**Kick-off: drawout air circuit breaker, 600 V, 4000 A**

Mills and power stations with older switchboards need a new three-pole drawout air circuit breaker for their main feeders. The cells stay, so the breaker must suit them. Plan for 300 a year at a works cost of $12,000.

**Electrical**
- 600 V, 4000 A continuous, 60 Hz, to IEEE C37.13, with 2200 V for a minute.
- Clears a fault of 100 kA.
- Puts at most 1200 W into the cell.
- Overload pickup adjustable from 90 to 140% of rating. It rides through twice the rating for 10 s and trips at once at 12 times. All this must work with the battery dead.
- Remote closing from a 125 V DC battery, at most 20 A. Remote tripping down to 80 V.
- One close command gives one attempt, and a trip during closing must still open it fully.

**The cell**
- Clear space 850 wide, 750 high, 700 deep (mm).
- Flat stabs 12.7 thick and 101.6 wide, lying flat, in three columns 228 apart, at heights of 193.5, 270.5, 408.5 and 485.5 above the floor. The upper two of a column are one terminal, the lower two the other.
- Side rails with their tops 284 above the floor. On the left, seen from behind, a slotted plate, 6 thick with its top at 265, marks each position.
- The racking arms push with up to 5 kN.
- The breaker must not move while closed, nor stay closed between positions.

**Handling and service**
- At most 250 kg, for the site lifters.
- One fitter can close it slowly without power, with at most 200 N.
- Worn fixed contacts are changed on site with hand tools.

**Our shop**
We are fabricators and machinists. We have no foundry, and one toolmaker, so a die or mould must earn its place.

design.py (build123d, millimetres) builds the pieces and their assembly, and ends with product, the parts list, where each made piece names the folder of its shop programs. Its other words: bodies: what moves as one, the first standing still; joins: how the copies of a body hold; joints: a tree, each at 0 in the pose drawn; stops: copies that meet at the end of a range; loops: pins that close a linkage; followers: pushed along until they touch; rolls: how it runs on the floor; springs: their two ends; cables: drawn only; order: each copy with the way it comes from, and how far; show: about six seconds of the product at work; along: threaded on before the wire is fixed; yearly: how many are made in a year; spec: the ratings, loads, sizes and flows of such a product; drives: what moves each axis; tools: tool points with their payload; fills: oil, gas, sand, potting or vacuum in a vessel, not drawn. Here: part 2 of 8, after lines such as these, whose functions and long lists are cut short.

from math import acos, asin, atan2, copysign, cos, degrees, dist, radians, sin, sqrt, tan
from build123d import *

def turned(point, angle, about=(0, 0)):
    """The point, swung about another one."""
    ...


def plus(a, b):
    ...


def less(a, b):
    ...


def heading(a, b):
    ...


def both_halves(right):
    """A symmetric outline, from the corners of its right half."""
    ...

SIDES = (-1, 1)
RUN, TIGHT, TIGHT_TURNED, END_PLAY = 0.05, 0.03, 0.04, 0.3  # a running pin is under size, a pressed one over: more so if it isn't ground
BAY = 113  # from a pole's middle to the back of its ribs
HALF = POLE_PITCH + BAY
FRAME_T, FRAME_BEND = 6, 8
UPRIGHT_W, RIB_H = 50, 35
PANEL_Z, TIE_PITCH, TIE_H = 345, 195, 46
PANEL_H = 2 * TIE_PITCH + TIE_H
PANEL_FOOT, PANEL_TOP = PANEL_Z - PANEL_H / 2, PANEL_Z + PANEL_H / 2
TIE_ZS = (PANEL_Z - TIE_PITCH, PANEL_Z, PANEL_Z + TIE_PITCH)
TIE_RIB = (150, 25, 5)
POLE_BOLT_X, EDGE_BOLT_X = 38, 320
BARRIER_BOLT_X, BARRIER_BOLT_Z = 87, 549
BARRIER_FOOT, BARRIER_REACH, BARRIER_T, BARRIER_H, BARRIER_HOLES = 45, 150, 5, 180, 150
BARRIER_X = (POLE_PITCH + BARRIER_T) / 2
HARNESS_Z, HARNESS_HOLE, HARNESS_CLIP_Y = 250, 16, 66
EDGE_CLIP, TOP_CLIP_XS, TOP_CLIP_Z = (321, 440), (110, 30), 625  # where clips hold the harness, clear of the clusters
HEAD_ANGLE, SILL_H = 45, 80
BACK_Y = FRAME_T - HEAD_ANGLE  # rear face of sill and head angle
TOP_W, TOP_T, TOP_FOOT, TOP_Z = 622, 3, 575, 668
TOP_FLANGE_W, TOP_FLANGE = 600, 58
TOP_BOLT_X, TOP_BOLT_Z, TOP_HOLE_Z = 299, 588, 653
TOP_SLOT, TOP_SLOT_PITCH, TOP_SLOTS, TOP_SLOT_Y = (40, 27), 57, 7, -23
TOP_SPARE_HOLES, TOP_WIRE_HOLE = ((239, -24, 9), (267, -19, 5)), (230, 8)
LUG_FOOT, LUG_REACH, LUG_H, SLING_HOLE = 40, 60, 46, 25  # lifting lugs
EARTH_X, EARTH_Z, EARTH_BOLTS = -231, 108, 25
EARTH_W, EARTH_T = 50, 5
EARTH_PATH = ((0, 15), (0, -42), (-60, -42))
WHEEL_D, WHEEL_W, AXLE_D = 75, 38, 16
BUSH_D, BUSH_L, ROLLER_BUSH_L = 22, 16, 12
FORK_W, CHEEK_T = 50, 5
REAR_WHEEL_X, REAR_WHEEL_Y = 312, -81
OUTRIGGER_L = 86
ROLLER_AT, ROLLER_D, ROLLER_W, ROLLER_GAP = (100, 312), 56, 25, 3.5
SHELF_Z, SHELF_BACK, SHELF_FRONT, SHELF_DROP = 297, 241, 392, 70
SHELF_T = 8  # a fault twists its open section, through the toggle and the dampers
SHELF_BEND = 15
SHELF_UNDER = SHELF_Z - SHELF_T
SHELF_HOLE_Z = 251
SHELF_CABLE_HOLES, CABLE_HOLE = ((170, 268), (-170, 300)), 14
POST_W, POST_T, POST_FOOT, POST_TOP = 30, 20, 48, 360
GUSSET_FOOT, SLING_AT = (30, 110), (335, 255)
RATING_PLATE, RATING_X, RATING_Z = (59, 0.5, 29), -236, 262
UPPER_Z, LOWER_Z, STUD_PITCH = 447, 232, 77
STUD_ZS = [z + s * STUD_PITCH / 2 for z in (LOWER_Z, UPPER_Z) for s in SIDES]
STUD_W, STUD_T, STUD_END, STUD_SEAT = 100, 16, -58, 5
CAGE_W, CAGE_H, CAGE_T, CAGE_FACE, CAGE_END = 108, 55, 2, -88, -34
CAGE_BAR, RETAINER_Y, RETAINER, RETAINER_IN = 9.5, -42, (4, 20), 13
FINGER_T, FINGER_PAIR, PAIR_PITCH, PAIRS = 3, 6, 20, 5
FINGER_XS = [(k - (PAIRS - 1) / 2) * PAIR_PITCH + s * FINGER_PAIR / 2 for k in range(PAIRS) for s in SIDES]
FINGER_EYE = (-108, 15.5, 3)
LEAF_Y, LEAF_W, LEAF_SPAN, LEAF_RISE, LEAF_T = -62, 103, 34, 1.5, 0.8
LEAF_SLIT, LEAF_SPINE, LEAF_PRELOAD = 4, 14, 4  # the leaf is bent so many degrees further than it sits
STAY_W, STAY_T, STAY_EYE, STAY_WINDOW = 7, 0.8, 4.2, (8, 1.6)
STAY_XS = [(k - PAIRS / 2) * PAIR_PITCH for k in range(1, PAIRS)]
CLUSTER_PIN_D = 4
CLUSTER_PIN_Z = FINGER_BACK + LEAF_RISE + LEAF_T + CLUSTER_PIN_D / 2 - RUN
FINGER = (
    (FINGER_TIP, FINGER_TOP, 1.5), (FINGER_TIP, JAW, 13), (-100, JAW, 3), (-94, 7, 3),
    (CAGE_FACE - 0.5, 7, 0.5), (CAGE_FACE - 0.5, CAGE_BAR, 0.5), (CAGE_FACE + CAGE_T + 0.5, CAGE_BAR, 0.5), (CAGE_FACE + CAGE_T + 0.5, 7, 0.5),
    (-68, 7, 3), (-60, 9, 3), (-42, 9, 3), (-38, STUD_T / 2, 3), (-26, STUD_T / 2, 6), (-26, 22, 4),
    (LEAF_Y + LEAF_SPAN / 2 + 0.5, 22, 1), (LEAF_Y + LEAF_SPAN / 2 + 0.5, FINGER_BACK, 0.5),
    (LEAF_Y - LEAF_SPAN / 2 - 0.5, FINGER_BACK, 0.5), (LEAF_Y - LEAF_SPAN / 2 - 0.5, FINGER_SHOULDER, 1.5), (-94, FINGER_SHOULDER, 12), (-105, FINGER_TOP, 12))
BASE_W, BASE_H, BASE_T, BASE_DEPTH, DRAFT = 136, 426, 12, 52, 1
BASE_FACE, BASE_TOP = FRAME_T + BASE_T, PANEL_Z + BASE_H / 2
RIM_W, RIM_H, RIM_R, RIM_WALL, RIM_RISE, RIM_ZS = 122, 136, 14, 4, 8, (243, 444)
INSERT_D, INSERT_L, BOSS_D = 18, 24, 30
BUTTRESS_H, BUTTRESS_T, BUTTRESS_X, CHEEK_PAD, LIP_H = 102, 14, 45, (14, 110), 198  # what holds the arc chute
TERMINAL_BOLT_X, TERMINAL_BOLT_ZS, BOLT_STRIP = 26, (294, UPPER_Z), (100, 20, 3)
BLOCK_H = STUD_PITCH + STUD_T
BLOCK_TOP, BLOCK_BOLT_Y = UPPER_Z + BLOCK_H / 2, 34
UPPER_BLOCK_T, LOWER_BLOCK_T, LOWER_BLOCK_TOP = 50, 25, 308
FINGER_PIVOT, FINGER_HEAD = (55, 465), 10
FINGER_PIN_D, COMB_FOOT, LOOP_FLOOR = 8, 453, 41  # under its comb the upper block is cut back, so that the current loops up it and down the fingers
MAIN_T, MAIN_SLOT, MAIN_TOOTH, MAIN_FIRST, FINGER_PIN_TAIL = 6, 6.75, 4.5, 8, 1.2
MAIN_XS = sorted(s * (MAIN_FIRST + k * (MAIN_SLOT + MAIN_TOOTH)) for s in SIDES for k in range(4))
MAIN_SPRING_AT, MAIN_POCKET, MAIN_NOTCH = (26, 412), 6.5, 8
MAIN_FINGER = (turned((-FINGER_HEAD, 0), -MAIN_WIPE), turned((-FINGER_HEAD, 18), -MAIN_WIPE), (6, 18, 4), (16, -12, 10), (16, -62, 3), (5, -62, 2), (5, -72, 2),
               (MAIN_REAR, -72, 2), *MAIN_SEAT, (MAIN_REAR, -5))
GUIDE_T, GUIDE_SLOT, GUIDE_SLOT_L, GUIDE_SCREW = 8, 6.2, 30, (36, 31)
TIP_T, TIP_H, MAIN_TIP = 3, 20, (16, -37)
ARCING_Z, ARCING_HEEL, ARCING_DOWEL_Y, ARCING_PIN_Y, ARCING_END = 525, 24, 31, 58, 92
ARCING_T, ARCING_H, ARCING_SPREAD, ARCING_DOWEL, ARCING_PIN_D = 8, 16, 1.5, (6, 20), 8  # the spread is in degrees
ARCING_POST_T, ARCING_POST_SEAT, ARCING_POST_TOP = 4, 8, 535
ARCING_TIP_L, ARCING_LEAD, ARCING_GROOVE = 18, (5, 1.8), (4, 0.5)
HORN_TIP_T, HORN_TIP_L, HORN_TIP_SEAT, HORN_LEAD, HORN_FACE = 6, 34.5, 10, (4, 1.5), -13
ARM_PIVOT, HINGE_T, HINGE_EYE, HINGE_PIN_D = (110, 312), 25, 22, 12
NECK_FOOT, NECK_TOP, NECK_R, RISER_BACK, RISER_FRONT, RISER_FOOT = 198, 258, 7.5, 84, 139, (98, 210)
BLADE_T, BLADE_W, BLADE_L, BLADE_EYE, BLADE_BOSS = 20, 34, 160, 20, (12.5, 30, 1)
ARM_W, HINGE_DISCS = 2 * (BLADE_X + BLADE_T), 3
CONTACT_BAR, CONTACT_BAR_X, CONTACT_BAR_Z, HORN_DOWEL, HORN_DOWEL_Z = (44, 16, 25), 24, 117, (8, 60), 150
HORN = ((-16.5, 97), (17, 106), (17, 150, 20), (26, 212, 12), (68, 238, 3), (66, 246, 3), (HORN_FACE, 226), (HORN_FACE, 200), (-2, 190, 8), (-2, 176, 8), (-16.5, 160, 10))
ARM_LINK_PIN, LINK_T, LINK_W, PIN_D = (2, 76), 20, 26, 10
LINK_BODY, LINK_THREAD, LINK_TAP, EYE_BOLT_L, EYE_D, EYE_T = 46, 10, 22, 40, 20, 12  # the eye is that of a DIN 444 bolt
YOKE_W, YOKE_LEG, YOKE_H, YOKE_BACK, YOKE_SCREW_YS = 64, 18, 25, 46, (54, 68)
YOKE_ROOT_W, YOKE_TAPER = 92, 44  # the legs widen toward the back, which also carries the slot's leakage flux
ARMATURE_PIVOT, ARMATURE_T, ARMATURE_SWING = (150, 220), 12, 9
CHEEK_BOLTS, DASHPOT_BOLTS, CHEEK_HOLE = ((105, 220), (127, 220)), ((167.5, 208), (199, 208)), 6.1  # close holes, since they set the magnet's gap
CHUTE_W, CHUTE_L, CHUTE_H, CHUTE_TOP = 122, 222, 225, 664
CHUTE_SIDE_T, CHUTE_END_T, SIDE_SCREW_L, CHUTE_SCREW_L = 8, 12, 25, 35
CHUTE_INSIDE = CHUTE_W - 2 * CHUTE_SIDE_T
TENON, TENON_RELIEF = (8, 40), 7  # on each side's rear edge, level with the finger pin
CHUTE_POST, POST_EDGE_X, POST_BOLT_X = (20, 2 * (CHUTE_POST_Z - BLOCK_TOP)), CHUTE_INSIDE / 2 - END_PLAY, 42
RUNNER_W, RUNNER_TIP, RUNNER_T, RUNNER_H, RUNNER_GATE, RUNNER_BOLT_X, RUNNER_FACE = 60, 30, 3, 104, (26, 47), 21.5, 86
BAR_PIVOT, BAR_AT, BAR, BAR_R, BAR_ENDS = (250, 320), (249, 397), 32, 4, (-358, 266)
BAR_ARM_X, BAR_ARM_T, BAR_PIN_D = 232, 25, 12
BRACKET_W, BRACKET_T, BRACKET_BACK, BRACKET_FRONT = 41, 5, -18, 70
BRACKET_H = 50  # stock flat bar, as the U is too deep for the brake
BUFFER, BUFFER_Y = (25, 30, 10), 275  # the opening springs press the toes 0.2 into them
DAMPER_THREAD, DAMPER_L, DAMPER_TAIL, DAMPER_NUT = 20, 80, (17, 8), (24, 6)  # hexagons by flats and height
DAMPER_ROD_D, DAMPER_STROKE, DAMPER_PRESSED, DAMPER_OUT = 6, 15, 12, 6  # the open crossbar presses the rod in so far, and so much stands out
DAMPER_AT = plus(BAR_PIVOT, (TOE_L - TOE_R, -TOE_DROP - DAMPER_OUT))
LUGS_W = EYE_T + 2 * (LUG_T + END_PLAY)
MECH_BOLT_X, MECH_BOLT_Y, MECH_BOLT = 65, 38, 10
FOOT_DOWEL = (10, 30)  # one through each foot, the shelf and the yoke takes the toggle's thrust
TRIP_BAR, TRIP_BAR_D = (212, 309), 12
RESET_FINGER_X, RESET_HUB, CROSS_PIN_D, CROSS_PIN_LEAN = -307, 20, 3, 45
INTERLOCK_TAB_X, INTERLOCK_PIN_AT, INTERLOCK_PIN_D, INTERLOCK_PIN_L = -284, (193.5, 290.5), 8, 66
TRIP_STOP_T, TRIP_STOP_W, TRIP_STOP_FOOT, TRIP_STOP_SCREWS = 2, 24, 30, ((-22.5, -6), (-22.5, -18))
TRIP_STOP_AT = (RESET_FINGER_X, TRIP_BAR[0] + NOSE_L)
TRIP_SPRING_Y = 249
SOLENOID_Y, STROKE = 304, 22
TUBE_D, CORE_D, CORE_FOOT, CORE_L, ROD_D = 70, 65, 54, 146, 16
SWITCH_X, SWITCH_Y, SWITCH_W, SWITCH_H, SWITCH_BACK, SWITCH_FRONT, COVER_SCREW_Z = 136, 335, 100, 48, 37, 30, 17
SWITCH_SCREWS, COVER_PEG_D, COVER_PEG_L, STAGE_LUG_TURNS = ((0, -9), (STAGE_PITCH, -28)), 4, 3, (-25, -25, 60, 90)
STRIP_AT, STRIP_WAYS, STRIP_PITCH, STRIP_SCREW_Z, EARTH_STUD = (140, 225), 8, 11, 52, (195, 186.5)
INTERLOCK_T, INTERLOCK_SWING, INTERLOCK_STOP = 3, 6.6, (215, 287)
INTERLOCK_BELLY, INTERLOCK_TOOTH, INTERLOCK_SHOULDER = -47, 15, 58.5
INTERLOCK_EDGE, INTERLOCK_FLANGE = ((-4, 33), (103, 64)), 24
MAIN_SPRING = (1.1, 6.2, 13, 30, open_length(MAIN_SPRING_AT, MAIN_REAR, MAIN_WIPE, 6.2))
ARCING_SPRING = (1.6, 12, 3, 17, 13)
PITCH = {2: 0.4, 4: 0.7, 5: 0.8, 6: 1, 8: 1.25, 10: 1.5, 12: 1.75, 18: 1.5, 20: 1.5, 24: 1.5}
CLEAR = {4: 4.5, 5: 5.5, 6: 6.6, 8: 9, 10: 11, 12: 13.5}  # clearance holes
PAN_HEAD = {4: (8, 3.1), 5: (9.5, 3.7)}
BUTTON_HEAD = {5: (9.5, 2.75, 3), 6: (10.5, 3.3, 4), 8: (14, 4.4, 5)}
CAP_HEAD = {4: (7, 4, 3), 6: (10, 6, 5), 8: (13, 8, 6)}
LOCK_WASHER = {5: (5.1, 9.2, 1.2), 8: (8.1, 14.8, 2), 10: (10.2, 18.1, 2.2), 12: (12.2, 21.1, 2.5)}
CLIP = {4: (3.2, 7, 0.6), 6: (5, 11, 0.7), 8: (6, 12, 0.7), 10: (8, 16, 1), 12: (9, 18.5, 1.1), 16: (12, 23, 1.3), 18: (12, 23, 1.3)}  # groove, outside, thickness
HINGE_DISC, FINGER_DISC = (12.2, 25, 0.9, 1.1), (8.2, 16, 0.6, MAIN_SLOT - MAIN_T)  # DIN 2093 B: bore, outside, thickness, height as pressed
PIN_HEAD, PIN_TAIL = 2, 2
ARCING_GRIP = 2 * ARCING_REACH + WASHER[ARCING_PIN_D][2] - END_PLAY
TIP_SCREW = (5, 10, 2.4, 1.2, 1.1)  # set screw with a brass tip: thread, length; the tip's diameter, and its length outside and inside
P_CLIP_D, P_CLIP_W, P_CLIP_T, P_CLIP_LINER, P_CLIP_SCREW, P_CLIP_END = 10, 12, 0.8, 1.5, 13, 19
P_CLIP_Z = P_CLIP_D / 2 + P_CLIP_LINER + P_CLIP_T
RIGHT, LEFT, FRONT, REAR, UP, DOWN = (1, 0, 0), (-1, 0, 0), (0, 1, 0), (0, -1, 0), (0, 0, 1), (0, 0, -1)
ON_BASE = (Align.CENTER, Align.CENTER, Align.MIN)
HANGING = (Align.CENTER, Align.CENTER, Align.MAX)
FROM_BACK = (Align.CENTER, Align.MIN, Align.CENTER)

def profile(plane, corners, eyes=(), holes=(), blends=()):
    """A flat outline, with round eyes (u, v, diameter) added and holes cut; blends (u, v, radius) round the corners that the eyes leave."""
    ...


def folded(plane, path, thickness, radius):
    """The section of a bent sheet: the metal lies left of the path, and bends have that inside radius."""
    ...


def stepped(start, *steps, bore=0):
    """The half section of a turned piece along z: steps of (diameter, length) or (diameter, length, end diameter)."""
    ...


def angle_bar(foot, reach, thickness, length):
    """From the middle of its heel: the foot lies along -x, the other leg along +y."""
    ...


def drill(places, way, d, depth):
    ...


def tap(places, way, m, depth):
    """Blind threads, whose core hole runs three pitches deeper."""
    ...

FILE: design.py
def knurled_nut():
    with BuildPart() as nut:
        revolve(stepped(0, (10, 6.5), (20, 5), bore=5), Axis.Z)
    return nut.part


def pan_screw(m, length):
    d, head = PAN_HEAD[m]
    with BuildPart() as screw:
        revolve(stepped(-length, (m, length), (d, 0.45 * head), (d, 0.55 * head, 0.6 * d)), Axis.Z)
        with Locations((0, 0, head)):
            Box(m, m / 5, head, mode=Mode.SUBTRACT)
            Box(m / 5, m, head, mode=Mode.SUBTRACT)
    return screw.part


def socket_screw(m, length, button=False):
    d, head, key = (BUTTON_HEAD if button else CAP_HEAD)[m]
    crown = ((d, 0.15 * head), (d, 0.25 * head, 0.9 * d), (0.9 * d, 0.6 * head, 0.46 * d)) if button else ((d, head),)
    with BuildPart() as screw:
        revolve(stepped(-length, (m, length), *crown), Axis.Z)
        with BuildSketch(Plane.XY.offset(head)):
            RegularPolygon(key / 2, 6, major_radius=False)
        extrude(amount=-0.55 * head, mode=Mode.SUBTRACT)
    return screw.part


def slotted_screw(m, length, d, head):
    with BuildPart() as screw:
        revolve(stepped(-length, (m, length), (d, head)), Axis.Z)
        fillet(screw.edges().filter_by(GeomType.CIRCLE).sort_by(Axis.Z)[-1], head / 2)
        with Locations((0, 0, head)):
            Box(2 * d, 1.6, head, rotation=(0, 0, 45), mode=Mode.SUBTRACT)
    return screw.part


def ring(bore, outside, length):
    with BuildPart() as piece:
        Cylinder(outside / 2, length, align=ON_BASE)
        Hole(bore / 2)
    return piece.part


def lock_washer(m):
    bore, outside, thickness = LOCK_WASHER[m]
    with BuildPart() as washer:
        Cylinder(outside / 2, thickness, align=ON_BASE)
        Hole(bore / 2)
        with Locations(Location((outside / 2, 0, thickness / 2), (30, 0, 0))):
            Box(outside / 2, 0.6, 4 * thickness, mode=Mode.SUBTRACT)
    return washer.part


def disc_spring(bore, outside, thickness, height):
    with BuildPart() as disc:
        revolve(profile(Plane.XZ, ((outside / 2, 0), (outside / 2, thickness), (bore / 2, height), (bore / 2, height - thickness))), Axis.Z)
    return disc.part


def clip(shaft):
    groove, outside, thickness = CLIP[shaft]
    with BuildPart() as piece:
        Cylinder(outside / 2, thickness, align=ON_BASE)
        Hole(groove / 2)
        with Locations((outside / 2, 0)):
            Box(outside, 0.87 * groove, 3 * thickness, mode=Mode.SUBTRACT)
    return piece.part


def dowel(d, length, over=0):
    with BuildPart() as pin:
        Cylinder((d + over) / 2, length, align=ON_BASE)
        chamfer(pin.edges().filter_by(GeomType.CIRCLE), d / 10)
    return pin.part


def spring_pin(d, length):
    with BuildPart() as pin:
        revolve(stepped(0, (d - 0.5, 0.7, d + 2 * TIGHT), (d + 2 * TIGHT, length - 1.4), (d + 2 * TIGHT, 0.7, d - 0.5), bore=0.6 * d), Axis.Z)
        with Locations((d / 2, 0)):
            Box(d, 0.3, length, align=ON_BASE, mode=Mode.SUBTRACT)
    return pin.part


def necked_pin(d, length):
    """A grooved pin whose neck takes a spring's hook."""
    with BuildPart() as pin:
        revolve(stepped(0, (d - 0.6, 0.3, d), (d, length - 0.6 * d - 0.3), (0.7 * d, 0.3 * d), (d, 0.3 * d)), Axis.Z)
    return pin.part


def o_ring(bore, cord):
    with BuildPart() as piece:
        Torus((bore + cord) / 2, cord / 2)
    return piece.part


def bush(bore, outside, length, edge=0.4):
    with BuildPart() as piece:
        add(ring(bore, outside, length))
        chamfer(piece.edges().filter_by(GeomType.CIRCLE), edge)
    return piece.part


def set_screw(m, length):
    """From the middle of its top face."""
    with BuildPart() as screw:
        Cylinder(m / 2, length, align=HANGING)
        chamfer(screw.edges().sort_by(Axis.Z)[0], 0.6 * PITCH[m])
        with BuildSketch():
            RegularPolygon(m / 4, 6, major_radius=False)
        extrude(amount=-0.4 * m, mode=Mode.SUBTRACT)
    return screw.part


def tipped_screw():
    """From the end of its brass tip."""
    m, length, tip, proud, sunk = TIP_SCREW
    with BuildPart() as screw:
        revolve(stepped(proud, (m, length - proud)), Axis.Z)
        chamfer(screw.edges().filter_by(GeomType.CIRCLE), 0.6 * PITCH[m])
        drill([(0, 0, proud)], UP, tip, sunk)
        with BuildSketch(Plane.XY.offset(length)):
            RegularPolygon(m / 4, 6, major_radius=False)
        extrude(amount=-0.6 * m, mode=Mode.SUBTRACT)
    return screw.part


def brass_tip():
    _, _, d, proud, sunk = TIP_SCREW
    with BuildPart() as tip:
        Cylinder(d / 2, proud + sunk, align=ON_BASE)
        chamfer(tip.edges().sort_by(Axis.Z)[0], 0.08 * d)
    return tip.part


def p_clip_band():
    """From the face that it is screwed to, under the bundle, which runs along y."""
    loop, bend, leg = P_CLIP_Z - P_CLIP_T / 2, 1.5 + P_CLIP_T / 2, 1.5 * P_CLIP_T + 0.2
    fall = degrees(asin((P_CLIP_Z - leg - bend) / (loop + bend)))
    knee = (loop + bend) * cos(radians(fall))
    with BuildPart() as band:
        with BuildLine(Plane.XZ) as path:
            Line((P_CLIP_END, P_CLIP_T / 2), (0, P_CLIP_T / 2))
            CenterArc((0, P_CLIP_Z), loop, -90, -270 - fall)
            CenterArc((knee, leg + bend), bend, 180 - fall, 90 + fall)
            Line((knee, leg), (P_CLIP_END, leg))
        with BuildSketch(Plane((P_CLIP_END, 0, P_CLIP_T / 2), x_dir=FRONT, z_dir=LEFT)):
            Rectangle(P_CLIP_W, P_CLIP_T)
        sweep(path=path.line)
        drill([(P_CLIP_SCREW, 0, 0)], UP, 5.3, 3 * P_CLIP_T)
        fillet(band.edges().filter_by(Axis.Z).group_by(Axis.X)[-1], 0.4 * P_CLIP_W)
    return band.part


def p_clip_liner():
    with BuildPart() as liner:
        with BuildSketch(Plane.YZ) as channel:  # it grips the band's edges
            with Locations((0, P_CLIP_LINER / 2)):
                Rectangle(P_CLIP_W + 2.4, P_CLIP_LINER + 2 * P_CLIP_T)
            with Locations((0, P_CLIP_T / 2)):
                Rectangle(P_CLIP_W + 0.1, P_CLIP_T + 0.1, mode=Mode.SUBTRACT)
            with Locations((0, -0.5)):
                Rectangle(P_CLIP_W - 4, 1.2, mode=Mode.SUBTRACT)
        extrude(amount=5.3)
        revolve(channel.sketch, Axis((0, 0, P_CLIP_Z), FRONT), 285)
        split(bisect_by=Plane.XY)
    return liner.part


def grooved_end(d, tail=PIN_TAIL):
    """The steps of a pin's end that takes a DIN 6799 clip."""
    groove, _, thickness = CLIP[d]
    return (groove, thickness + RUN), (d - RUN, tail - 0.5), (d - RUN, 0.5, d - RUN - 1)


def hook_seat(d, x, spring, length):
    """The steps of half a pin, from its middle, with a groove at x for a spring's hook."""
    width = spring[0] + 0.5
    return (d - RUN, x - width / 2), (d - 1.2, width), (d - RUN, length - x - width / 2)


def plain_pin(d, grip, hook=None, tail=PIN_TAIL):
    """A long pin with a clip's groove at each end, from its middle."""
    reach = (grip + END_PLAY) / 2
    with BuildPart() as pin:
        revolve(stepped(0, *(hook_seat(d, *hook, reach) if hook else [(d - RUN, reach)]), *grooved_end(d, tail)), Axis.Z)
        mirror(about=Plane.XY)
    return pin.part


def headed_pin(d, grip):
    """The head bears on z = 0; the clip's groove lies just beyond the grip."""
    with BuildPart() as pin:
        revolve(stepped(-PIN_HEAD, (d + 4, PIN_HEAD), (d - RUN, grip + END_PLAY), *grooved_end(d)), Axis.Z)
    return pin.part


def axle(grip):
    """A shouldered axle with spanner flats and an M12 end; its shoulder bears on z = 0."""
    with BuildPart() as piece:
        revolve(stepped(-23, (10, 1, 12), (12, 18.5), (9.5, 3.5), (AXLE_D - RUN - 0.6, 0.3, AXLE_D - RUN), (AXLE_D - RUN, grip - 0.3), (24, 4.5), (24, 0.5, 23)), Axis.Z)
        with Locations(*[(s * 14.5, 0, grip) for s in SIDES]):
            Box(10, 24, 5, align=ON_BASE, mode=Mode.SUBTRACT)
    return piece.part


def coil_spring(wire, outside, coils, free, fitted):
    return ring(outside - 2 * wire, outside, fitted)


def block(size, align=Align.CENTER):
    with BuildPart() as piece:
        Box(*size, align=align)
    return piece.part


# ---------------------------------------------------------------- rear panel


def upright(holes):
    """An angle, drawn as the right one of its bay, from the middle of its heel; holes are (x, z, diameter)."""
    tip = FRAME_T - RIB_H
    with BuildPart() as angle:
        section = ((0, FRAME_T), (-UPRIGHT_W, FRAME_T), (-UPRIGHT_W, 0), (-FRAME_T, 0), (-FRAME_T, tip), (0, tip))
        extrude(profile(Plane.XY, section), PANEL_H / 2, both=True)
        for x, z, d in holes:
            drill([(x, 0, z)], FRONT, d, FRAME_T)
    return angle.part


def make_upright():
    return upright([])


def make_left_edge_upright():
    return upright([(EDGE_BOLT_X - HALF, z - PANEL_Z, CLEAR[12]) for z in TIE_ZS])


def make_right_edge_upright():
    return upright([(EDGE_BOLT_X - HALF, z - PANEL_Z, CLEAR[12]) for z in TIE_ZS] + [(EDGE_BOLT_X - HALF, HARNESS_Z - PANEL_Z, HARNESS_HOLE), (EDGE_CLIP[0] - P_CLIP_SCREW - HALF, EDGE_CLIP[1] - PANEL_Z, 5)])


def make_left_centre_upright():
    return upright([(BARRIER_BOLT_X - BAY, PANEL_Z - BARRIER_BOLT_Z, CLEAR[12])])


def make_right_centre_upright():
    return upright([(BARRIER_BOLT_X - BAY, BARRIER_BOLT_Z - PANEL_Z, CLEAR[12])])


def make_tie():
    """Stainless, so that no magnetic ring closes round a pole."""
    with BuildPart() as tie:
        Box(2 * (BAY - UPRIGHT_W), FRAME_T, TIE_H, align=FROM_BACK)
        drill([(s * POLE_BOLT_X, 0, 0) for s in SIDES], FRONT, CLEAR[12], FRAME_T)
    return tie.part


def make_tie_rib():
    return block(TIE_RIB)


def make_sill():
    with BuildPart() as sill:
        section = ((0, 0), (HEAD_ANGLE, 0), (HEAD_ANGLE, -FRAME_T), (FRAME_T, -FRAME_T), (FRAME_T, -SILL_H), (0, -SILL_H))
        extrude(profile(Plane.YZ, section), HALF, both=True)
        drill([(EARTH_X + s * EARTH_BOLTS / 2, 0, EARTH_Z - PANEL_FOOT) for s in SIDES], FRONT, CLEAR[10], FRAME_T)
    return sill.part


def make_head_angle():
    with BuildPart() as angle:
        extrude(folded(Plane.YZ, ((0, HEAD_ANGLE), (0, 0), (HEAD_ANGLE, 0)), FRAME_T, FRAME_BEND), HALF - 4, both=True)
        fillet(angle.edges().filter_by(Axis.Y).group_by(Axis.Z)[-1], 8)
        drill([(s * TOP_BOLT_X, 0, TOP_BOLT_Z - PANEL_TOP) for s in SIDES], FRONT, CLEAR[12], FRAME_T)
    return angle.part


def make_top_plate():
    """Its flange takes up to seven secondary contact blocks."""
    shoulder = 2 * TOP_T + 1
    with BuildPart() as plate:
        extrude(folded(Plane.YZ, ((0, -shoulder), (0, 0), (-TOP_FLANGE, 0)), TOP_T, TOP_T), TOP_FLANGE_W / 2, both=True)
        with Locations((0, -TOP_T / 2, -shoulder)):
            Box(TOP_W, TOP_T, TOP_Z - TOP_FOOT - shoulder, align=HANGING)
        with BuildSketch():
            with Locations((0, TOP_SLOT_Y)), GridLocations(TOP_SLOT_PITCH, 1, TOP_SLOTS, 1):
                SlotOverall(*TOP_SLOT)
            with Locations((0, 10 - TOP_FLANGE)), GridLocations(TOP_SLOT_PITCH, 1, TOP_SLOTS + 1, 1):
                Circle(3.25)
            for x, y, d in TOP_SPARE_HOLES:
                with Locations((x, y)):
                    Circle(d / 2)
        extrude(amount=-TOP_T, mode=Mode.SUBTRACT)
        drill([(s * TOP_BOLT_X, 0, TOP_BOLT_Z - TOP_Z) for s in SIDES], REAR, CLEAR[12], TOP_T)
        drill([(k * TOP_BOLT_X, 0, TOP_HOLE_Z - TOP_Z) for k in (-1, 0, 1)], REAR, CLEAR[5], TOP_T)
        drill([(TOP_WIRE_HOLE[0], 0, TOP_HOLE_Z - TOP_Z)], REAR, TOP_WIRE_HOLE[1], TOP_T)
        drill([(x, 0, TOP_CLIP_Z + P_CLIP_SCREW - TOP_Z) for x in TOP_CLIP_XS], REAR, 5, TOP_T)
    return plate.part


def make_lifting_lug():
    with BuildPart() as lug:
        add(angle_bar(LUG_FOOT, LUG_REACH, FRAME_T, LUG_H))
        drill([(EDGE_BOLT_X - HALF, 0, 0)], FRONT, CLEAR[12], FRAME_T)
        drill([(0, LUG_REACH - LUG_H / 2, 0)], LEFT, SLING_HOLE, FRAME_T)
    return lug.part


def make_phase_barrier():
    """It stands between two poles' contacts, and fits either end up."""
    with BuildPart() as barrier:
        add(angle_bar(BARRIER_FOOT, BARRIER_REACH, BARRIER_T, BARRIER_H))
        drill([(BARRIER_BOLT_X - BARRIER_X, 0, s * BARRIER_HOLES / 2) for s in SIDES], FRONT, CLEAR[12], BARRIER_T)
    return barrier.part


def make_earth_shoe():
    with BuildPart() as shoe:
        extrude(folded(Plane.YZ, EARTH_PATH[::-1], EARTH_T, EARTH_T), EARTH_W / 2, both=True)
        drill([(s * EARTH_BOLTS / 2, 0, 0) for s in SIDES], REAR, CLEAR[10], EARTH_T)
    return shoe.part


def outrigger_cheek(hole):
    root, top = BACK_Y - REAR_WHEEL_Y, PANEL_FOOT - WHEEL_D / 2
    with BuildPart() as cheek:
        corners = ((root, top), (root - OUTRIGGER_L, top), (root - OUTRIGGER_L, 20, 10), (-16, -18, 10), (16, -18, 10), (root, top - SILL_H))
        extrude(profile(Plane.YZ, corners, holes=[(0, 0, hole)]), CHEEK_T / 2, both=True)
    return cheek.part


def make_outer_outrigger_cheek():
    return outrigger_cheek(AXLE_D + 0.2)


def make_inner_outrigger_cheek():
    return outrigger_cheek(12.2)


def make_outrigger_cap():
    with BuildPart() as cap:
        Box(FORK_W - 2 * CHEEK_T, OUTRIGGER_L, FRAME_T, align=HANGING)
        Hole(8)
    return cap.part


def wheel(d, width):
    """It runs on two oiled bronze bushes."""
    with BuildPart() as piece:
        Cylinder(d / 2, width)
        chamfer(piece.edges().filter_by(GeomType.CIRCLE), 2)
        Hole(BUSH_D / 2)
        chamfer(piece.edges(Select.LAST).filter_by(GeomType.CIRCLE), 0.5)
    return piece.part


def make_wheel():
    return wheel(WHEEL_D, WHEEL_W)


def make_guide_roller():
    return wheel(ROLLER_D, ROLLER_W)


def make_wheel_axle():
    return axle(FORK_W - CHEEK_T + END_PLAY)


def make_roller_stud():
    return axle(ROLLER_GAP + ROLLER_W + END_PLAY)


# ---------------------------------------------------------------- shelf frame


def make_shelf():
    """From the middle of its rear top edge."""
    depth = SHELF_FRONT - SHELF_BACK
    holes = [(0, SOLENOID_Y, ROD_D + 6), (RESET_FINGER_X, TRIP_SPRING_Y, 5)]
    holes += [(s * MECH_BOLT_X, SOLENOID_Y + t * MECH_BOLT_Y, CLEAR[MECH_BOLT]) for s in SIDES for t in SIDES]
    holes += [(s * MECH_BOLT_X, SOLENOID_Y, FOOT_DOWEL[0]) for s in SIDES]
    holes += [(s * BAR_ARM_X, DAMPER_AT[0], DAMPER_THREAD) for s in SIDES]
    holes += [(x, y, CABLE_HOLE) for x, y in SHELF_CABLE_HOLES]
    holes += [(SWITCH_X + x, SWITCH_Y + y, CLEAR[5]) for x, y in SWITCH_SCREWS]
    holes += [(*plus(TRIP_STOP_AT, at), 4) for at in TRIP_STOP_SCREWS]
    with BuildPart() as shelf:
        extrude(folded(Plane.YZ, ((depth, -SHELF_DROP), (depth, 0), (0, 0)), SHELF_T, SHELF_BEND), HALF, both=True)
        for x, y, d in holes:
            drill([(x, y - SHELF_BACK, 0)], DOWN, d, SHELF_T)
        drill([(0, depth, SHELF_HOLE_Z - SHELF_Z)], REAR, 5, SHELF_T)
    return shelf.part


def make_side_plate():
    """From the floor under the panel's rear face. Its ear is the trip bar's outer bearing; the notch behind it clears the interlock's pin.
    The cell's levering arms take hold in the sling hole, to press the clusters on and off the stabs with 4 kN."""
    nose, (ear_y, ear_z) = SHELF_FRONT - SHELF_T, TRIP_BAR
    notch_y, notch_z = less(INTERLOCK_PIN_AT, (INTERLOCK_PIN_D, INTERLOCK_PIN_D))
    corners = (
        (FRAME_T, POST_FOOT), (GUSSET_FOOT[0], POST_FOOT), (*GUSSET_FOOT, 6), (nose, SHELF_Z - SHELF_DROP), (nose, SHELF_UNDER, SHELF_BEND + 1),
        (ear_y + 14, SHELF_UNDER, 3), (ear_y + 14, ear_z + 13, 4), (ear_y - 12, ear_z + 13, 4), (ear_y - 12, notch_z, 5),
        (notch_y, notch_z, 5), (notch_y, SHELF_Z + 2, 3), (FRAME_T + POST_T, POST_TOP - 4), (FRAME_T, POST_TOP - 4))
    holes = [(*TRIP_BAR, TRIP_BAR_D + 0.2), (*ROLLER_AT, 12.2), (*SLING_AT, SLING_HOLE), (*INTERLOCK_STOP, 6), (*EARTH_STUD, 5)]
    holes += [(HARNESS_CLIP_Y, HARNESS_Z + P_CLIP_SCREW, 5)]
    holes += [(STRIP_AT[0], STRIP_AT[1] + s * STRIP_SCREW_Z, 4) for s in SIDES]
    with BuildPart() as plate:
        extrude(profile(Plane.YZ, corners, holes=holes), FRAME_T / 2, both=True)
    return plate.part


def make_side_post():
    with BuildPart() as post:
        Box(POST_W, POST_T, POST_TOP - POST_FOOT, align=(Align.CENTER, Align.MIN, Align.MIN))
        drill([(0, 0, z - POST_FOOT) for z in TIE_ZS[:2]], FRONT, 12, POST_T)
        drill([(0, 0, HARNESS_Z - POST_FOOT)], FRONT, HARNESS_HOLE, POST_T)
    return post.part


def make_pivot_bracket():
    """From the shelf under the crossbar's pivot."""
    x = BRACKET_W / 2
    with BuildPart() as bracket:
        extrude(folded(Plane.XY, ((x, BRACKET_BACK), (x, BRACKET_FRONT), (-x, BRACKET_FRONT), (-x, BRACKET_BACK)), BRACKET_T, BRACKET_T), BRACKET_H)
        drill([(-x, 0, BAR_PIVOT[1] - SHELF_Z)], RIGHT, BAR_PIN_D, BRACKET_W)
    return bracket.part


def make_buffer():
    return block(BUFFER, ON_BASE)


def damper_body():
    """From the face that its rod leaves. A fault's current throws the arms open, and the oil brakes them once the arcing tips have parted."""
    flats, height = DAMPER_TAIL
    with BuildPart() as body:
        Cylinder(DAMPER_THREAD / 2, DAMPER_L, align=HANGING)
        chamfer(body.edges().sort_by(Axis.Z)[-1], 1)
        with BuildSketch(Plane.XY.offset(-DAMPER_L)):
            RegularPolygon(flats / 2, 6, major_radius=False)
        extrude(amount=-height)
        drill([(0, 0, 0)], DOWN, DAMPER_ROD_D + RUN, 3 * DAMPER_STROKE)
    return body.part


def damper_rod():
    """From its tip."""
    with BuildPart() as rod:
        Cylinder(DAMPER_ROD_D / 2, DAMPER_OUT + DAMPER_PRESSED + 2 * DAMPER_STROKE, align=HANGING)
        chamfer(rod.edges().sort_by(Axis.Z)[-1], 0.3)
    return rod.part


def damper_nut():
    flats, height = DAMPER_NUT
    with BuildPart() as nut:
        with BuildSketch():
            RegularPolygon(flats / 2, 6, major_radius=False)
        extrude(amount=height)
        Hole(DAMPER_THREAD / 2)
    return nut.part


def make_rating_plate():
    return block(RATING_PLATE, FROM_BACK)


def make_interlock_lever():
    """From its pivot, on its outer face. At each position the tooth drops through a slot in the cell's rail, and its undercut flank can't cam out.
    The closed crossbar stands 1.5 over its shoulder; and the pin frees the latch while the tooth is still 3 deep."""
    start, end = INTERLOCK_EDGE
    slope, stop = heading(start, end), less(INTERLOCK_STOP, ROLLER_AT)
    under, tip = turned((0, -2 * INTERLOCK_T - 1), slope), INTERLOCK_BELLY - INTERLOCK_TOOTH
    corners = ((-55, -20, 8), (-55, 12, 8), plus(start, under), plus(end, under), (113, INTERLOCK_SHOULDER), (122, INTERLOCK_SHOULDER, 4), (147, 34, 4), (155, 2, 4),
               (180, 2, 4), (180, -16, 4), (155, -22, 4), (153, tip, 2), (135, tip), (116, tip + 2.5, 1), (122, INTERLOCK_BELLY, 1), (85, INTERLOCK_BELLY, 8), (20, -20, 8))
    with BuildPart() as lever:
        extrude(profile(Plane.YZ, corners, holes=[(0, 0, AXLE_D + 0.2), (169, -7, 8), (*less(INTERLOCK_PIN_AT, ROLLER_AT), INTERLOCK_PIN_D + 0.2)]), INTERLOCK_T)
        across = Plane((0, *end), x_dir=RIGHT, z_dir=(0, *less(start, end)))
        extrude(folded(across, ((INTERLOCK_FLANGE, 0), (0, 0), (0, -2 * INTERLOCK_T - 2)), INTERLOCK_T, INTERLOCK_T), dist(start, end))
        with BuildSketch(Plane.YZ):
            with BuildLine():
                arc = CenterArc((0, 0), dist((0, 0), stop), heading((0, 0), stop), -INTERLOCK_SWING)
            SlotArc(arc, 6.2)
        extrude(amount=INTERLOCK_T, mode=Mode.SUBTRACT)
    return lever.part


def make_interlock_pin():
    """While the lever is up, between the cell's positions, it holds the trip bar turned, so that the breaker can't close."""
    with BuildPart() as pin:
        Cylinder(INTERLOCK_PIN_D / 2, INTERLOCK_PIN_L, align=ON_BASE)
    return pin.part


# ---------------------------------------------------------------- finger clusters, each from its stud's middle at y = 0


def make_cluster_finger():
    """The jaws take a flat stab 12.7 thick."""
    with BuildPart() as finger:
        extrude(profile(Plane.YZ, FINGER, holes=[FINGER_EYE]), FINGER_T / 2, both=True)
    return finger.part


def make_cluster_cage():
    x, z = CAGE_W / 2, CAGE_H / 2
    with BuildPart() as cage:
        extrude(folded(Plane.XY, ((-x, CAGE_END), (-x, CAGE_FACE), (x, CAGE_FACE), (x, CAGE_END)), CAGE_T, 3), z, both=True)
        for s in SIDES:
            extrude(profile(Plane.YZ, ((LEAF_Y + 10, s * z), (CAGE_END, s * z), (CAGE_END, s * 9))), x, both=True, mode=Mode.SUBTRACT)
        with Locations(*[(at, CAGE_FACE, s * z) for at in FINGER_XS for s in SIDES]):
            Box(FINGER_T + 0.3, 3 * CAGE_T, 2 * (z - CAGE_BAR), mode=Mode.SUBTRACT)
        drill([(-x, LEAF_Y, s * CLUSTER_PIN_Z) for s in SIDES], RIGHT, CLUSTER_PIN_D + 0.2, CAGE_W)
        drill([(-x, RETAINER_Y, 0)], RIGHT, 4.4, CAGE_W)
    return cage.part


def slit_leaf():
    """One tongue at each end for every pair of fingers."""
    with BuildPart() as leaf:
        extrude(folded(Plane.YZ, ((-LEAF_SPAN / 2, 0), (0, LEAF_RISE), (LEAF_SPAN / 2, 0)), LEAF_T, 4), LEAF_W / 2, both=True)
        with BuildSketch(), Locations(*[(x, s * LEAF_SPAN / 2) for x in STAY_XS for s in SIDES]):
            SlotOverall(LEAF_SPAN - LEAF_SPINE, LEAF_SLIT, rotation=90)
        extrude(amount=2 * LEAF_RISE, mode=Mode.SUBTRACT)
    return leaf.part


def make_cluster_leaf():
    """It presses each finger with 80 N once they are on the stab. The stays pass through its crest."""
    with BuildPart() as leaf:
        add(slit_leaf())
        with BuildSketch(), Locations(*[(x, 0) for x in STAY_XS]):
            SlotOverall(*STAY_WINDOW, rotation=90)
        extrude(amount=2 * LEAF_RISE, mode=Mode.SUBTRACT)
    return leaf.part


def make_cluster_pin():
    return headed_pin(CLUSTER_PIN_D, CAGE_W)


def make_cluster_stay():
    """It ties the two pins together between two pairs of fingers, since the leaves would bend them. Stainless, so that no magnetic ring closes."""
    return link(2 * CLUSTER_PIN_Z, STAY_W, STAY_T, STAY_EYE, STAY_EYE)


# ---------------------------------------------------------------- poles


def make_pole_base():
    """From the middle of the face that lies on the panel. The arc chute's tenons lie in the notches of its cheeks, its lips keep the chute's sides
    from spreading, and its buttress keeps the chute from tipping back."""
    inserts = [(s * POLE_BOLT_X, z - PANEL_Z) for z in TIE_ZS for s in SIDES]
    face, rim, notch = Plane.XZ.offset(-BASE_T), Plane.XZ.offset(-BASE_DEPTH), FINGER_PIVOT[1] - PANEL_Z
    lip_in, lip_out = CHUTE_W / 2 + END_PLAY, BASE_W / 2 - (BASE_DEPTH - BASE_T) * tan(radians(DRAFT))
    with BuildPart() as base:
        with BuildSketch(Plane.XZ):
            Rectangle(BASE_W + 2, BASE_H + 2)
            with Locations((0, BASE_H / 2)):
                Rectangle(2 * BUTTRESS_X + BUTTRESS_T + 2, 2 * BUTTRESS_H + 2)
        extrude(amount=-BASE_T, taper=DRAFT)
        with BuildSketch(face):  # cheeks
            with GridLocations(BASE_W - BASE_T, 1, 2, 1):
                Rectangle(BASE_T, BASE_H)
            with Locations((0, notch)), GridLocations(BASE_W - CHEEK_PAD[0], 1, 2, 1):
                Rectangle(*CHEEK_PAD)
        extrude(amount=BASE_T - BASE_DEPTH, taper=DRAFT)
        with BuildSketch(face), Locations((0, (BASE_H + BUTTRESS_H - BASE_T / 2) / 2)), GridLocations(2 * BUTTRESS_X, 1, 2, 1):
            Rectangle(BUTTRESS_T, BUTTRESS_H + BASE_T / 2)
        extrude(amount=BASE_T - BASE_DEPTH, taper=DRAFT)
        with BuildSketch(rim), Locations((0, (BASE_H - LIP_H) / 2 - 1)), GridLocations(lip_in + lip_out, 1, 2, 1):
            Rectangle(lip_out - lip_in, LIP_H)
        extrude(amount=-CHUTE_END_T, taper=DRAFT)
        with BuildSketch(rim.offset(TENON[0] + 0.5)), Locations((0, notch)):
            Rectangle(2 * BASE_W, TENON[1] + 2 * END_PLAY)
        extrude(amount=-BASE_DEPTH, taper=-DRAFT, mode=Mode.SUBTRACT)
        # The ledge shuts the arc chamber behind the chute, and backs the arc runner
        for width, reach in ((BASE_W - BASE_T, BASE_DEPTH), (CHUTE_INSIDE, BASE_DEPTH + CHUTE_END_T), (RUNNER_W, RUNNER_FACE - RUNNER_T - 0.5 - FRAME_T)):
            with BuildSketch(face), Locations((0, (BASE_H - BASE_T) / 2)):
                Rectangle(width, BASE_T)
            extrude(amount=BASE_T - reach, taper=DRAFT)
        with BuildSketch(face), Locations(*inserts):
            Circle(BOSS_D / 2)
        extrude(amount=BASE_T - INSERT_L - 8, taper=DRAFT)
        for inset, mode, taper in ((0, Mode.ADD, DRAFT), (RIM_WALL, Mode.SUBTRACT, -DRAFT)):  # creepage rims round the studs
            with BuildSketch(Plane.XZ), Locations(*[(0, z - PANEL_Z) for z in RIM_ZS]):
                RectangleRounded(RIM_W - 2 * inset, RIM_H - 2 * inset, RIM_R - inset)
            extrude(amount=RIM_RISE, taper=taper, mode=mode)
        with BuildSketch(Plane.XZ), Locations(*[(0, z - PANEL_Z) for z in STUD_ZS]):
            Rectangle(STUD_W + 1, STUD_T + 1)
        extrude(amount=-BASE_T, taper=-DRAFT, mode=Mode.SUBTRACT)
        drill([(x, 0, z) for x, z in inserts], FRONT, INSERT_D, INSERT_L)
        drill([(s * TERMINAL_BOLT_X, 0, z - PANEL_Z) for z in TERMINAL_BOLT_ZS for s in SIDES], FRONT, CLEAR[10], BASE_T)
    return base.part


def make_stud():
    with BuildPart() as stud:
        Box(STUD_W, BASE_FACE + STUD_SEAT - STUD_END, STUD_T, align=FROM_BACK)
        chamfer(stud.edges().filter_by(Axis.X).group_by(Axis.Y)[0], 2)
        for s in SIDES:
            tap([(s * STUD_W / 2, RETAINER_Y - STUD_END, 0)], (-s, 0, 0), RETAINER[0], RETAINER_IN + 2)
    return stud.part


def stud_seats():
    """The two rebates into which a terminal block's studs are brazed."""
    with Locations(*[(0, 0, s * STUD_PITCH / 2) for s in SIDES]):
        Box(STUD_W, STUD_SEAT, STUD_T + 2 * RUN, align=FROM_BACK, mode=Mode.SUBTRACT)

def make_upper_block():
    """From the middle of its rear face. A disc spring presses each main finger on the tooth at its inner side, which passes it the current:
    a fault draws the fingers the same way. Brazing leaves the copper soft, so the M8 screws in it are tightened to 8 N m."""
    origin, top = (BASE_FACE, UPPER_Z), (BLOCK_BOLT_Y - BASE_FACE, BLOCK_H / 2)
    pivot = less(FINGER_PIVOT, origin)
    with BuildPart() as piece:
        Box(STUD_W, UPPER_BLOCK_T, BLOCK_H, align=FROM_BACK)
        stud_seats()
        with Locations((0, *less((LOOP_FLOOR, COMB_FOOT), origin))):
            Box(STUD_W, UPPER_BLOCK_T, BLOCK_H, align=(Align.CENTER, Align.MIN, Align.MAX), mode=Mode.SUBTRACT)
        with Locations(*[(x + copysign(MAIN_SLOT - MAIN_T, x) / 2, pivot[0] - FINGER_HEAD - RUN, 0) for x in MAIN_XS]):
            Box(MAIN_SLOT, UPPER_BLOCK_T, BLOCK_H, align=FROM_BACK, mode=Mode.SUBTRACT)
        with Locations((0, 0, BLOCK_H / 2)):
            Box(ARCING_POST_T + 2 * RUN, UPPER_BLOCK_T, 2 * ARCING_POST_SEAT, align=FROM_BACK, mode=Mode.SUBTRACT)
        drill([(-STUD_W / 2, *pivot)], RIGHT, FINGER_PIN_D, STUD_W)
        drill([(x, *less(MAIN_SPRING_AT, origin)) for x in MAIN_XS], FRONT, MAIN_POCKET, UPPER_BLOCK_T)
        drill([(s * TERMINAL_BOLT_X, 0, 0) for s in SIDES], FRONT, 10, UPPER_BLOCK_T)
        tap([(s * x, *top) for x in (RUNNER_BOLT_X, POST_BOLT_X) for s in SIDES], DOWN, 8, 21)
        tap([(s * GUIDE_SCREW[0], GUIDE_SCREW[1] - BASE_FACE, -BLOCK_H / 2) for s in SIDES], UP, 4, 9.5)
    return piece.part


def make_finger_guide():
    """From the upper block's lower rear edge. The main fingers' tails run in its slots, so that a fault can't tilt them off their teeth."""
    with BuildPart() as guide:
        Box(STUD_W, UPPER_BLOCK_T, GUIDE_T, align=(Align.CENTER, Align.MIN, Align.MAX))
        with BuildSketch(), Locations(*[(x, UPPER_BLOCK_T) for x in MAIN_XS]):
            SlotOverall(2 * GUIDE_SLOT_L, GUIDE_SLOT, rotation=90)
        extrude(amount=-GUIDE_T, mode=Mode.SUBTRACT)
        drill([(s * GUIDE_SCREW[0], GUIDE_SCREW[1] - BASE_FACE, 0) for s in SIDES], DOWN, CLEAR[4], GUIDE_T)
    return guide.part


def make_lower_block():
    """From its rear face, midway between the studs."""
    with BuildPart() as piece:
        with Locations((0, 0, -BLOCK_H / 2)):
            Box(STUD_W, LOWER_BLOCK_T, LOWER_BLOCK_TOP - LOWER_Z + BLOCK_H / 2, align=(Align.CENTER, Align.MIN, Align.MIN))
        stud_seats()
        with Locations((0, LOWER_BLOCK_T - STUD_SEAT, 0)):
            Box(HINGE_T + 2 * RUN, STUD_SEAT, 2 * BLOCK_H, align=FROM_BACK, mode=Mode.SUBTRACT)
        drill([(s * TERMINAL_BOLT_X, 0, TERMINAL_BOLT_ZS[0] - LOWER_Z) for s in SIDES], FRONT, 10, LOWER_BLOCK_T)
    return piece.part


def make_hinge_bar():
    """From the arm's pivot. Its riser is the one turn of the overcurrent magnet; the armature's cup swings under it."""
    root, foot = less((BASE_FACE + LOWER_BLOCK_T - STUD_SEAT, NECK_FOOT), ARM_PIVOT)
    back, top = less((RISER_BACK, NECK_TOP), ARM_PIVOT)
    (step, under), front = less(RISER_FOOT, ARM_PIVOT), RISER_FRONT - ARM_PIVOT[0]
    corners = ((root, foot), (step + foot - under, foot), (step, under, NECK_R), (front, under),
               (front, HINGE_EYE, HINGE_EYE + 4), (back, HINGE_EYE, HINGE_EYE + 4), (back, top, NECK_R), (root, top))
    holes = [(0, 0, HINGE_PIN_D)] + [(*less(at, ARM_PIVOT), CHEEK_HOLE) for at in CHEEK_BOLTS]
    with BuildPart() as bar:
        extrude(profile(Plane.YZ, corners, holes=holes), HINGE_T / 2, both=True)
        tap([(0, y - ARM_PIVOT[0], top) for y in YOKE_SCREW_YS], DOWN, 6, 18)
    return bar.part


def make_bolt_strip():
    with BuildPart() as strip:
        Box(*BOLT_STRIP, align=ON_BASE)
        fillet(strip.edges().filter_by(Axis.Z), 4)
        with GridLocations(2 * TERMINAL_BOLT_X, 1, 2, 1):
            Hole(CLEAR[10] / 2)
    return strip.part


def make_main_finger():
    """From its pivot, as it stands when closed; its heel stops it when open."""
    with BuildPart() as finger:
        extrude(profile(Plane.YZ, MAIN_FINGER, [(0, 0, 2 * FINGER_HEAD)], [(0, 0, FINGER_PIN_D + 0.2)], [(*MAIN_FINGER[-1], 6)]), MAIN_T / 2, both=True)
    return finger.part


def make_arcing_post():
    """From the arcing fingers' heels. It is brazed into the upper block, and stands between the two fingers."""
    origin = (ARCING_HEEL, ARCING_Z)
    back, foot = less((BASE_FACE + STUD_SEAT, BLOCK_TOP - ARCING_POST_SEAT), origin)
    front, top = less((BASE_FACE + UPPER_BLOCK_T, ARCING_POST_TOP), origin)
    holes = [(ARCING_DOWEL_Y - ARCING_HEEL, 0, ARCING_DOWEL[0]), (ARCING_PIN_Y - ARCING_HEEL, 0, ARCING_PIN_D)]
    with BuildPart() as post:
        extrude(profile(Plane.YZ, ((back, foot), (front, foot), (front, top, 2), (back, top, 1)), holes=holes), ARCING_POST_T / 2, both=True)
    return post.part


def make_arcing_finger():
    """The right one, from its forked heel; it is turned over for the left. The horn's tip spreads the two, which then bear on the post with their heels alone.
    Their parallel currents draw them together, harder than the contacts repel them. They hold the tip until the main contacts are 4 apart."""
    length = ARCING_END - ARCING_HEEL
    with BuildPart() as finger:
        Box(ARCING_T, length, ARCING_H, align=(Align.MIN, Align.MIN, Align.CENTER))
        with Locations((0, length)):
            Box(2 * TIP_T, 2 * ARCING_TIP_L, ARCING_H, mode=Mode.SUBTRACT)
        with BuildSketch(Plane.YZ):
            SlotCenterToCenter(2 * (ARCING_DOWEL_Y - ARCING_HEEL + END_PLAY), ARCING_DOWEL[0] + 0.2)
        extrude(amount=ARCING_T, mode=Mode.SUBTRACT)
        drill([(0, ARCING_PIN_Y - ARCING_HEEL, 0)], RIGHT, ARCING_PIN_D + 0.5, ARCING_T)
    return finger.part


def make_arcing_pin():
    return headed_pin(ARCING_PIN_D, ARCING_GRIP)


def make_main_tip():
    return block((MAIN_T, TIP_T, TIP_H), FROM_BACK)


def make_arcing_tip():
    """From the rear edge of its face, which a groove parts into two lands."""
    (lead, rise), (width, depth) = ARCING_LEAD, ARCING_GROOVE
    with BuildPart() as tip:
        extrude(profile(Plane.XY, ((0, 0), (TIP_T, 0), (TIP_T, ARCING_TIP_L), (rise, ARCING_TIP_L), (0, ARCING_TIP_L - lead))), ARCING_H / 2, both=True)
        Box(2 * depth, ARCING_TIP_L, width, align=FROM_BACK, mode=Mode.SUBTRACT)
    return tip.part


def make_horn_tip():
    """The blade that enters between the arcing fingers. From its root in the horn's slot."""
    x, (lead, rise) = HORN_TIP_T / 2, HORN_LEAD
    with BuildPart() as tip:
        extrude(profile(Plane.XY, both_halves(((x - rise, -HORN_TIP_L), (x, lead - HORN_TIP_L), (x, 0)))), TIP_H / 2, both=True)
    return tip.part


def make_finger_pin():
    """With the chute off it slides out through the notch in either cheek of the base, so that the fingers are changed in place."""
    return plain_pin(FINGER_PIN_D, STUD_W, tail=FINGER_PIN_TAIL)


def make_main_spring():
    return coil_spring(*MAIN_SPRING)


def make_arcing_spring():
    return coil_spring(*ARCING_SPRING)


def make_arm_plate():
    """With its bosses and contact bar it is one blade. The two blades float on their pins, so that each seats on the hinge bar and the horn."""
    y = BLADE_W / 2
    holes = [(0, 0, HINGE_PIN_D), (*ARM_LINK_PIN, PIN_D), (0, CONTACT_BAR_Z, HINGE_PIN_D), (0, HORN_DOWEL_Z, HORN_DOWEL[0] + TIGHT)]
    with BuildPart() as plate:
        corners, necks = ((-y, 0), (y, 0), (y, BLADE_L, 12), (-y, BLADE_L, 12)), [(s * y, BLADE_EYE / 2, 12) for s in SIDES]
        extrude(profile(Plane.YZ, corners, [(0, 0, 2 * BLADE_EYE)], holes, necks), BLADE_T / 2, both=True)
    return plate.part


def make_blade_boss():
    return ring(*BLADE_BOSS)


def make_contact_bar():
    return block(CONTACT_BAR, FROM_BACK)


def make_contact_facing():
    """One for four main fingers."""
    return block((CONTACT_BAR[0], TIP_T, CONTACT_BAR[2]), FROM_BACK)


def make_arcing_horn():
    """The arc's front root runs out along its beak, to beyond the last plate."""
    with BuildPart() as horn:
        extrude(profile(Plane.YZ, HORN, holes=[(0, CONTACT_BAR_Z, HINGE_PIN_D), (0, HORN_DOWEL_Z, HORN_DOWEL[0] - TIGHT)]), HINGE_T / 2, both=True)
        with Locations((0, HORN_FACE, ARCING_Z - ARM_PIVOT[1])):
            Box(HORN_TIP_T + 2 * RUN, 2 * HORN_TIP_SEAT, 2 * (TIP_H + 8), mode=Mode.SUBTRACT)
    return horn.part


def make_hinge_pin():
    """Its nut is tightened onto the shoulder, which sets the disc springs' height: they clamp the blades with 840 N."""
    with BuildPart() as pin:
        revolve(stepped(-5, (23, 0.5, 24), (24, 4.5), (HINGE_PIN_D - RUN, ARM_W + HINGE_DISCS * HINGE_DISC[3]), (6, 2), (8, 11.3), (8, 0.7, 6.6)), Axis.Z)
        with Locations(*[(s * 14.5, 0, 0) for s in SIDES]):
            Box(10, 24, 5, align=HANGING, mode=Mode.SUBTRACT)
    return pin.part


def link(length, width, thickness, eye=PIN_D, far_eye=PIN_D):
    """From one of its two eyes, along y."""
    with BuildPart() as piece:
        with BuildSketch(Plane.YZ):
            with Locations((length / 2, 0)):
                SlotCenterToCenter(length, width)
            Circle(eye / 2, mode=Mode.SUBTRACT)
            with Locations((length, 0)):
                Circle(far_eye / 2, mode=Mode.SUBTRACT)
        extrude(amount=thickness / 2, both=True)
    return piece.part


def make_insulating_link():
    """From the arm's pin. The eye bolt in its end sets the pole's wipe, 1.1 to a half turn, until the main tips lie flat with the breaker closed."""
    z = LINK_W / 2
    with BuildPart() as piece:
        extrude(profile(Plane.YZ, ((0, -z), (LINK_BODY, -z, 2), (LINK_BODY, z, 2), (0, z)), [(0, 0, LINK_W)], [(0, 0, PIN_D)]), LINK_T / 2, both=True)
        tap([(0, LINK_BODY, 0)], REAR, LINK_THREAD, LINK_TAP)
    return piece.part


def eye_bolt():
    """From its eye, which lies along x; the shank points to -z."""
    with BuildPart() as bolt:
        Sphere(EYE_D / 2, rotation=(0, 90, 0))
        Box(EYE_T, 2 * EYE_D, 2 * EYE_D, mode=Mode.INTERSECT)
        revolve(stepped(-EYE_BOLT_L, (LINK_THREAD - 2, 1, LINK_THREAD), (LINK_THREAD, EYE_BOLT_L - 1)), Axis.Z)
        drill([(-EYE_T / 2, 0, 0)], RIGHT, PIN_D, EYE_T)
    return bolt.part


def make_arm_pin():
    return plain_pin(PIN_D, ARM_W)


def make_lug_pin():
    return headed_pin(PIN_D, LUGS_W)


# ---------------------------------------------------------------- overcurrent trips


def make_trip_yoke():
    """A stack of U laminations, from the middle of its back."""
    root, tip, inner = YOKE_ROOT_W / 2, YOKE_W / 2, YOKE_W / 2 - YOKE_LEG
    face, throat = ARMATURE_PIVOT[0] - ARMATURE_T / 2 - YOKE_BACK, RISER_BACK - NECK_R - YOKE_BACK
    right = ((root, 0, 12), (root, face - YOKE_TAPER, 12), (tip, face), (inner, face), (inner, throat, 1))
    with BuildPart() as yoke:
        extrude(profile(Plane.XY, both_halves(right), holes=[(0, y - YOKE_BACK, CLEAR[6]) for y in YOKE_SCREW_YS]), YOKE_H)
    return yoke.part
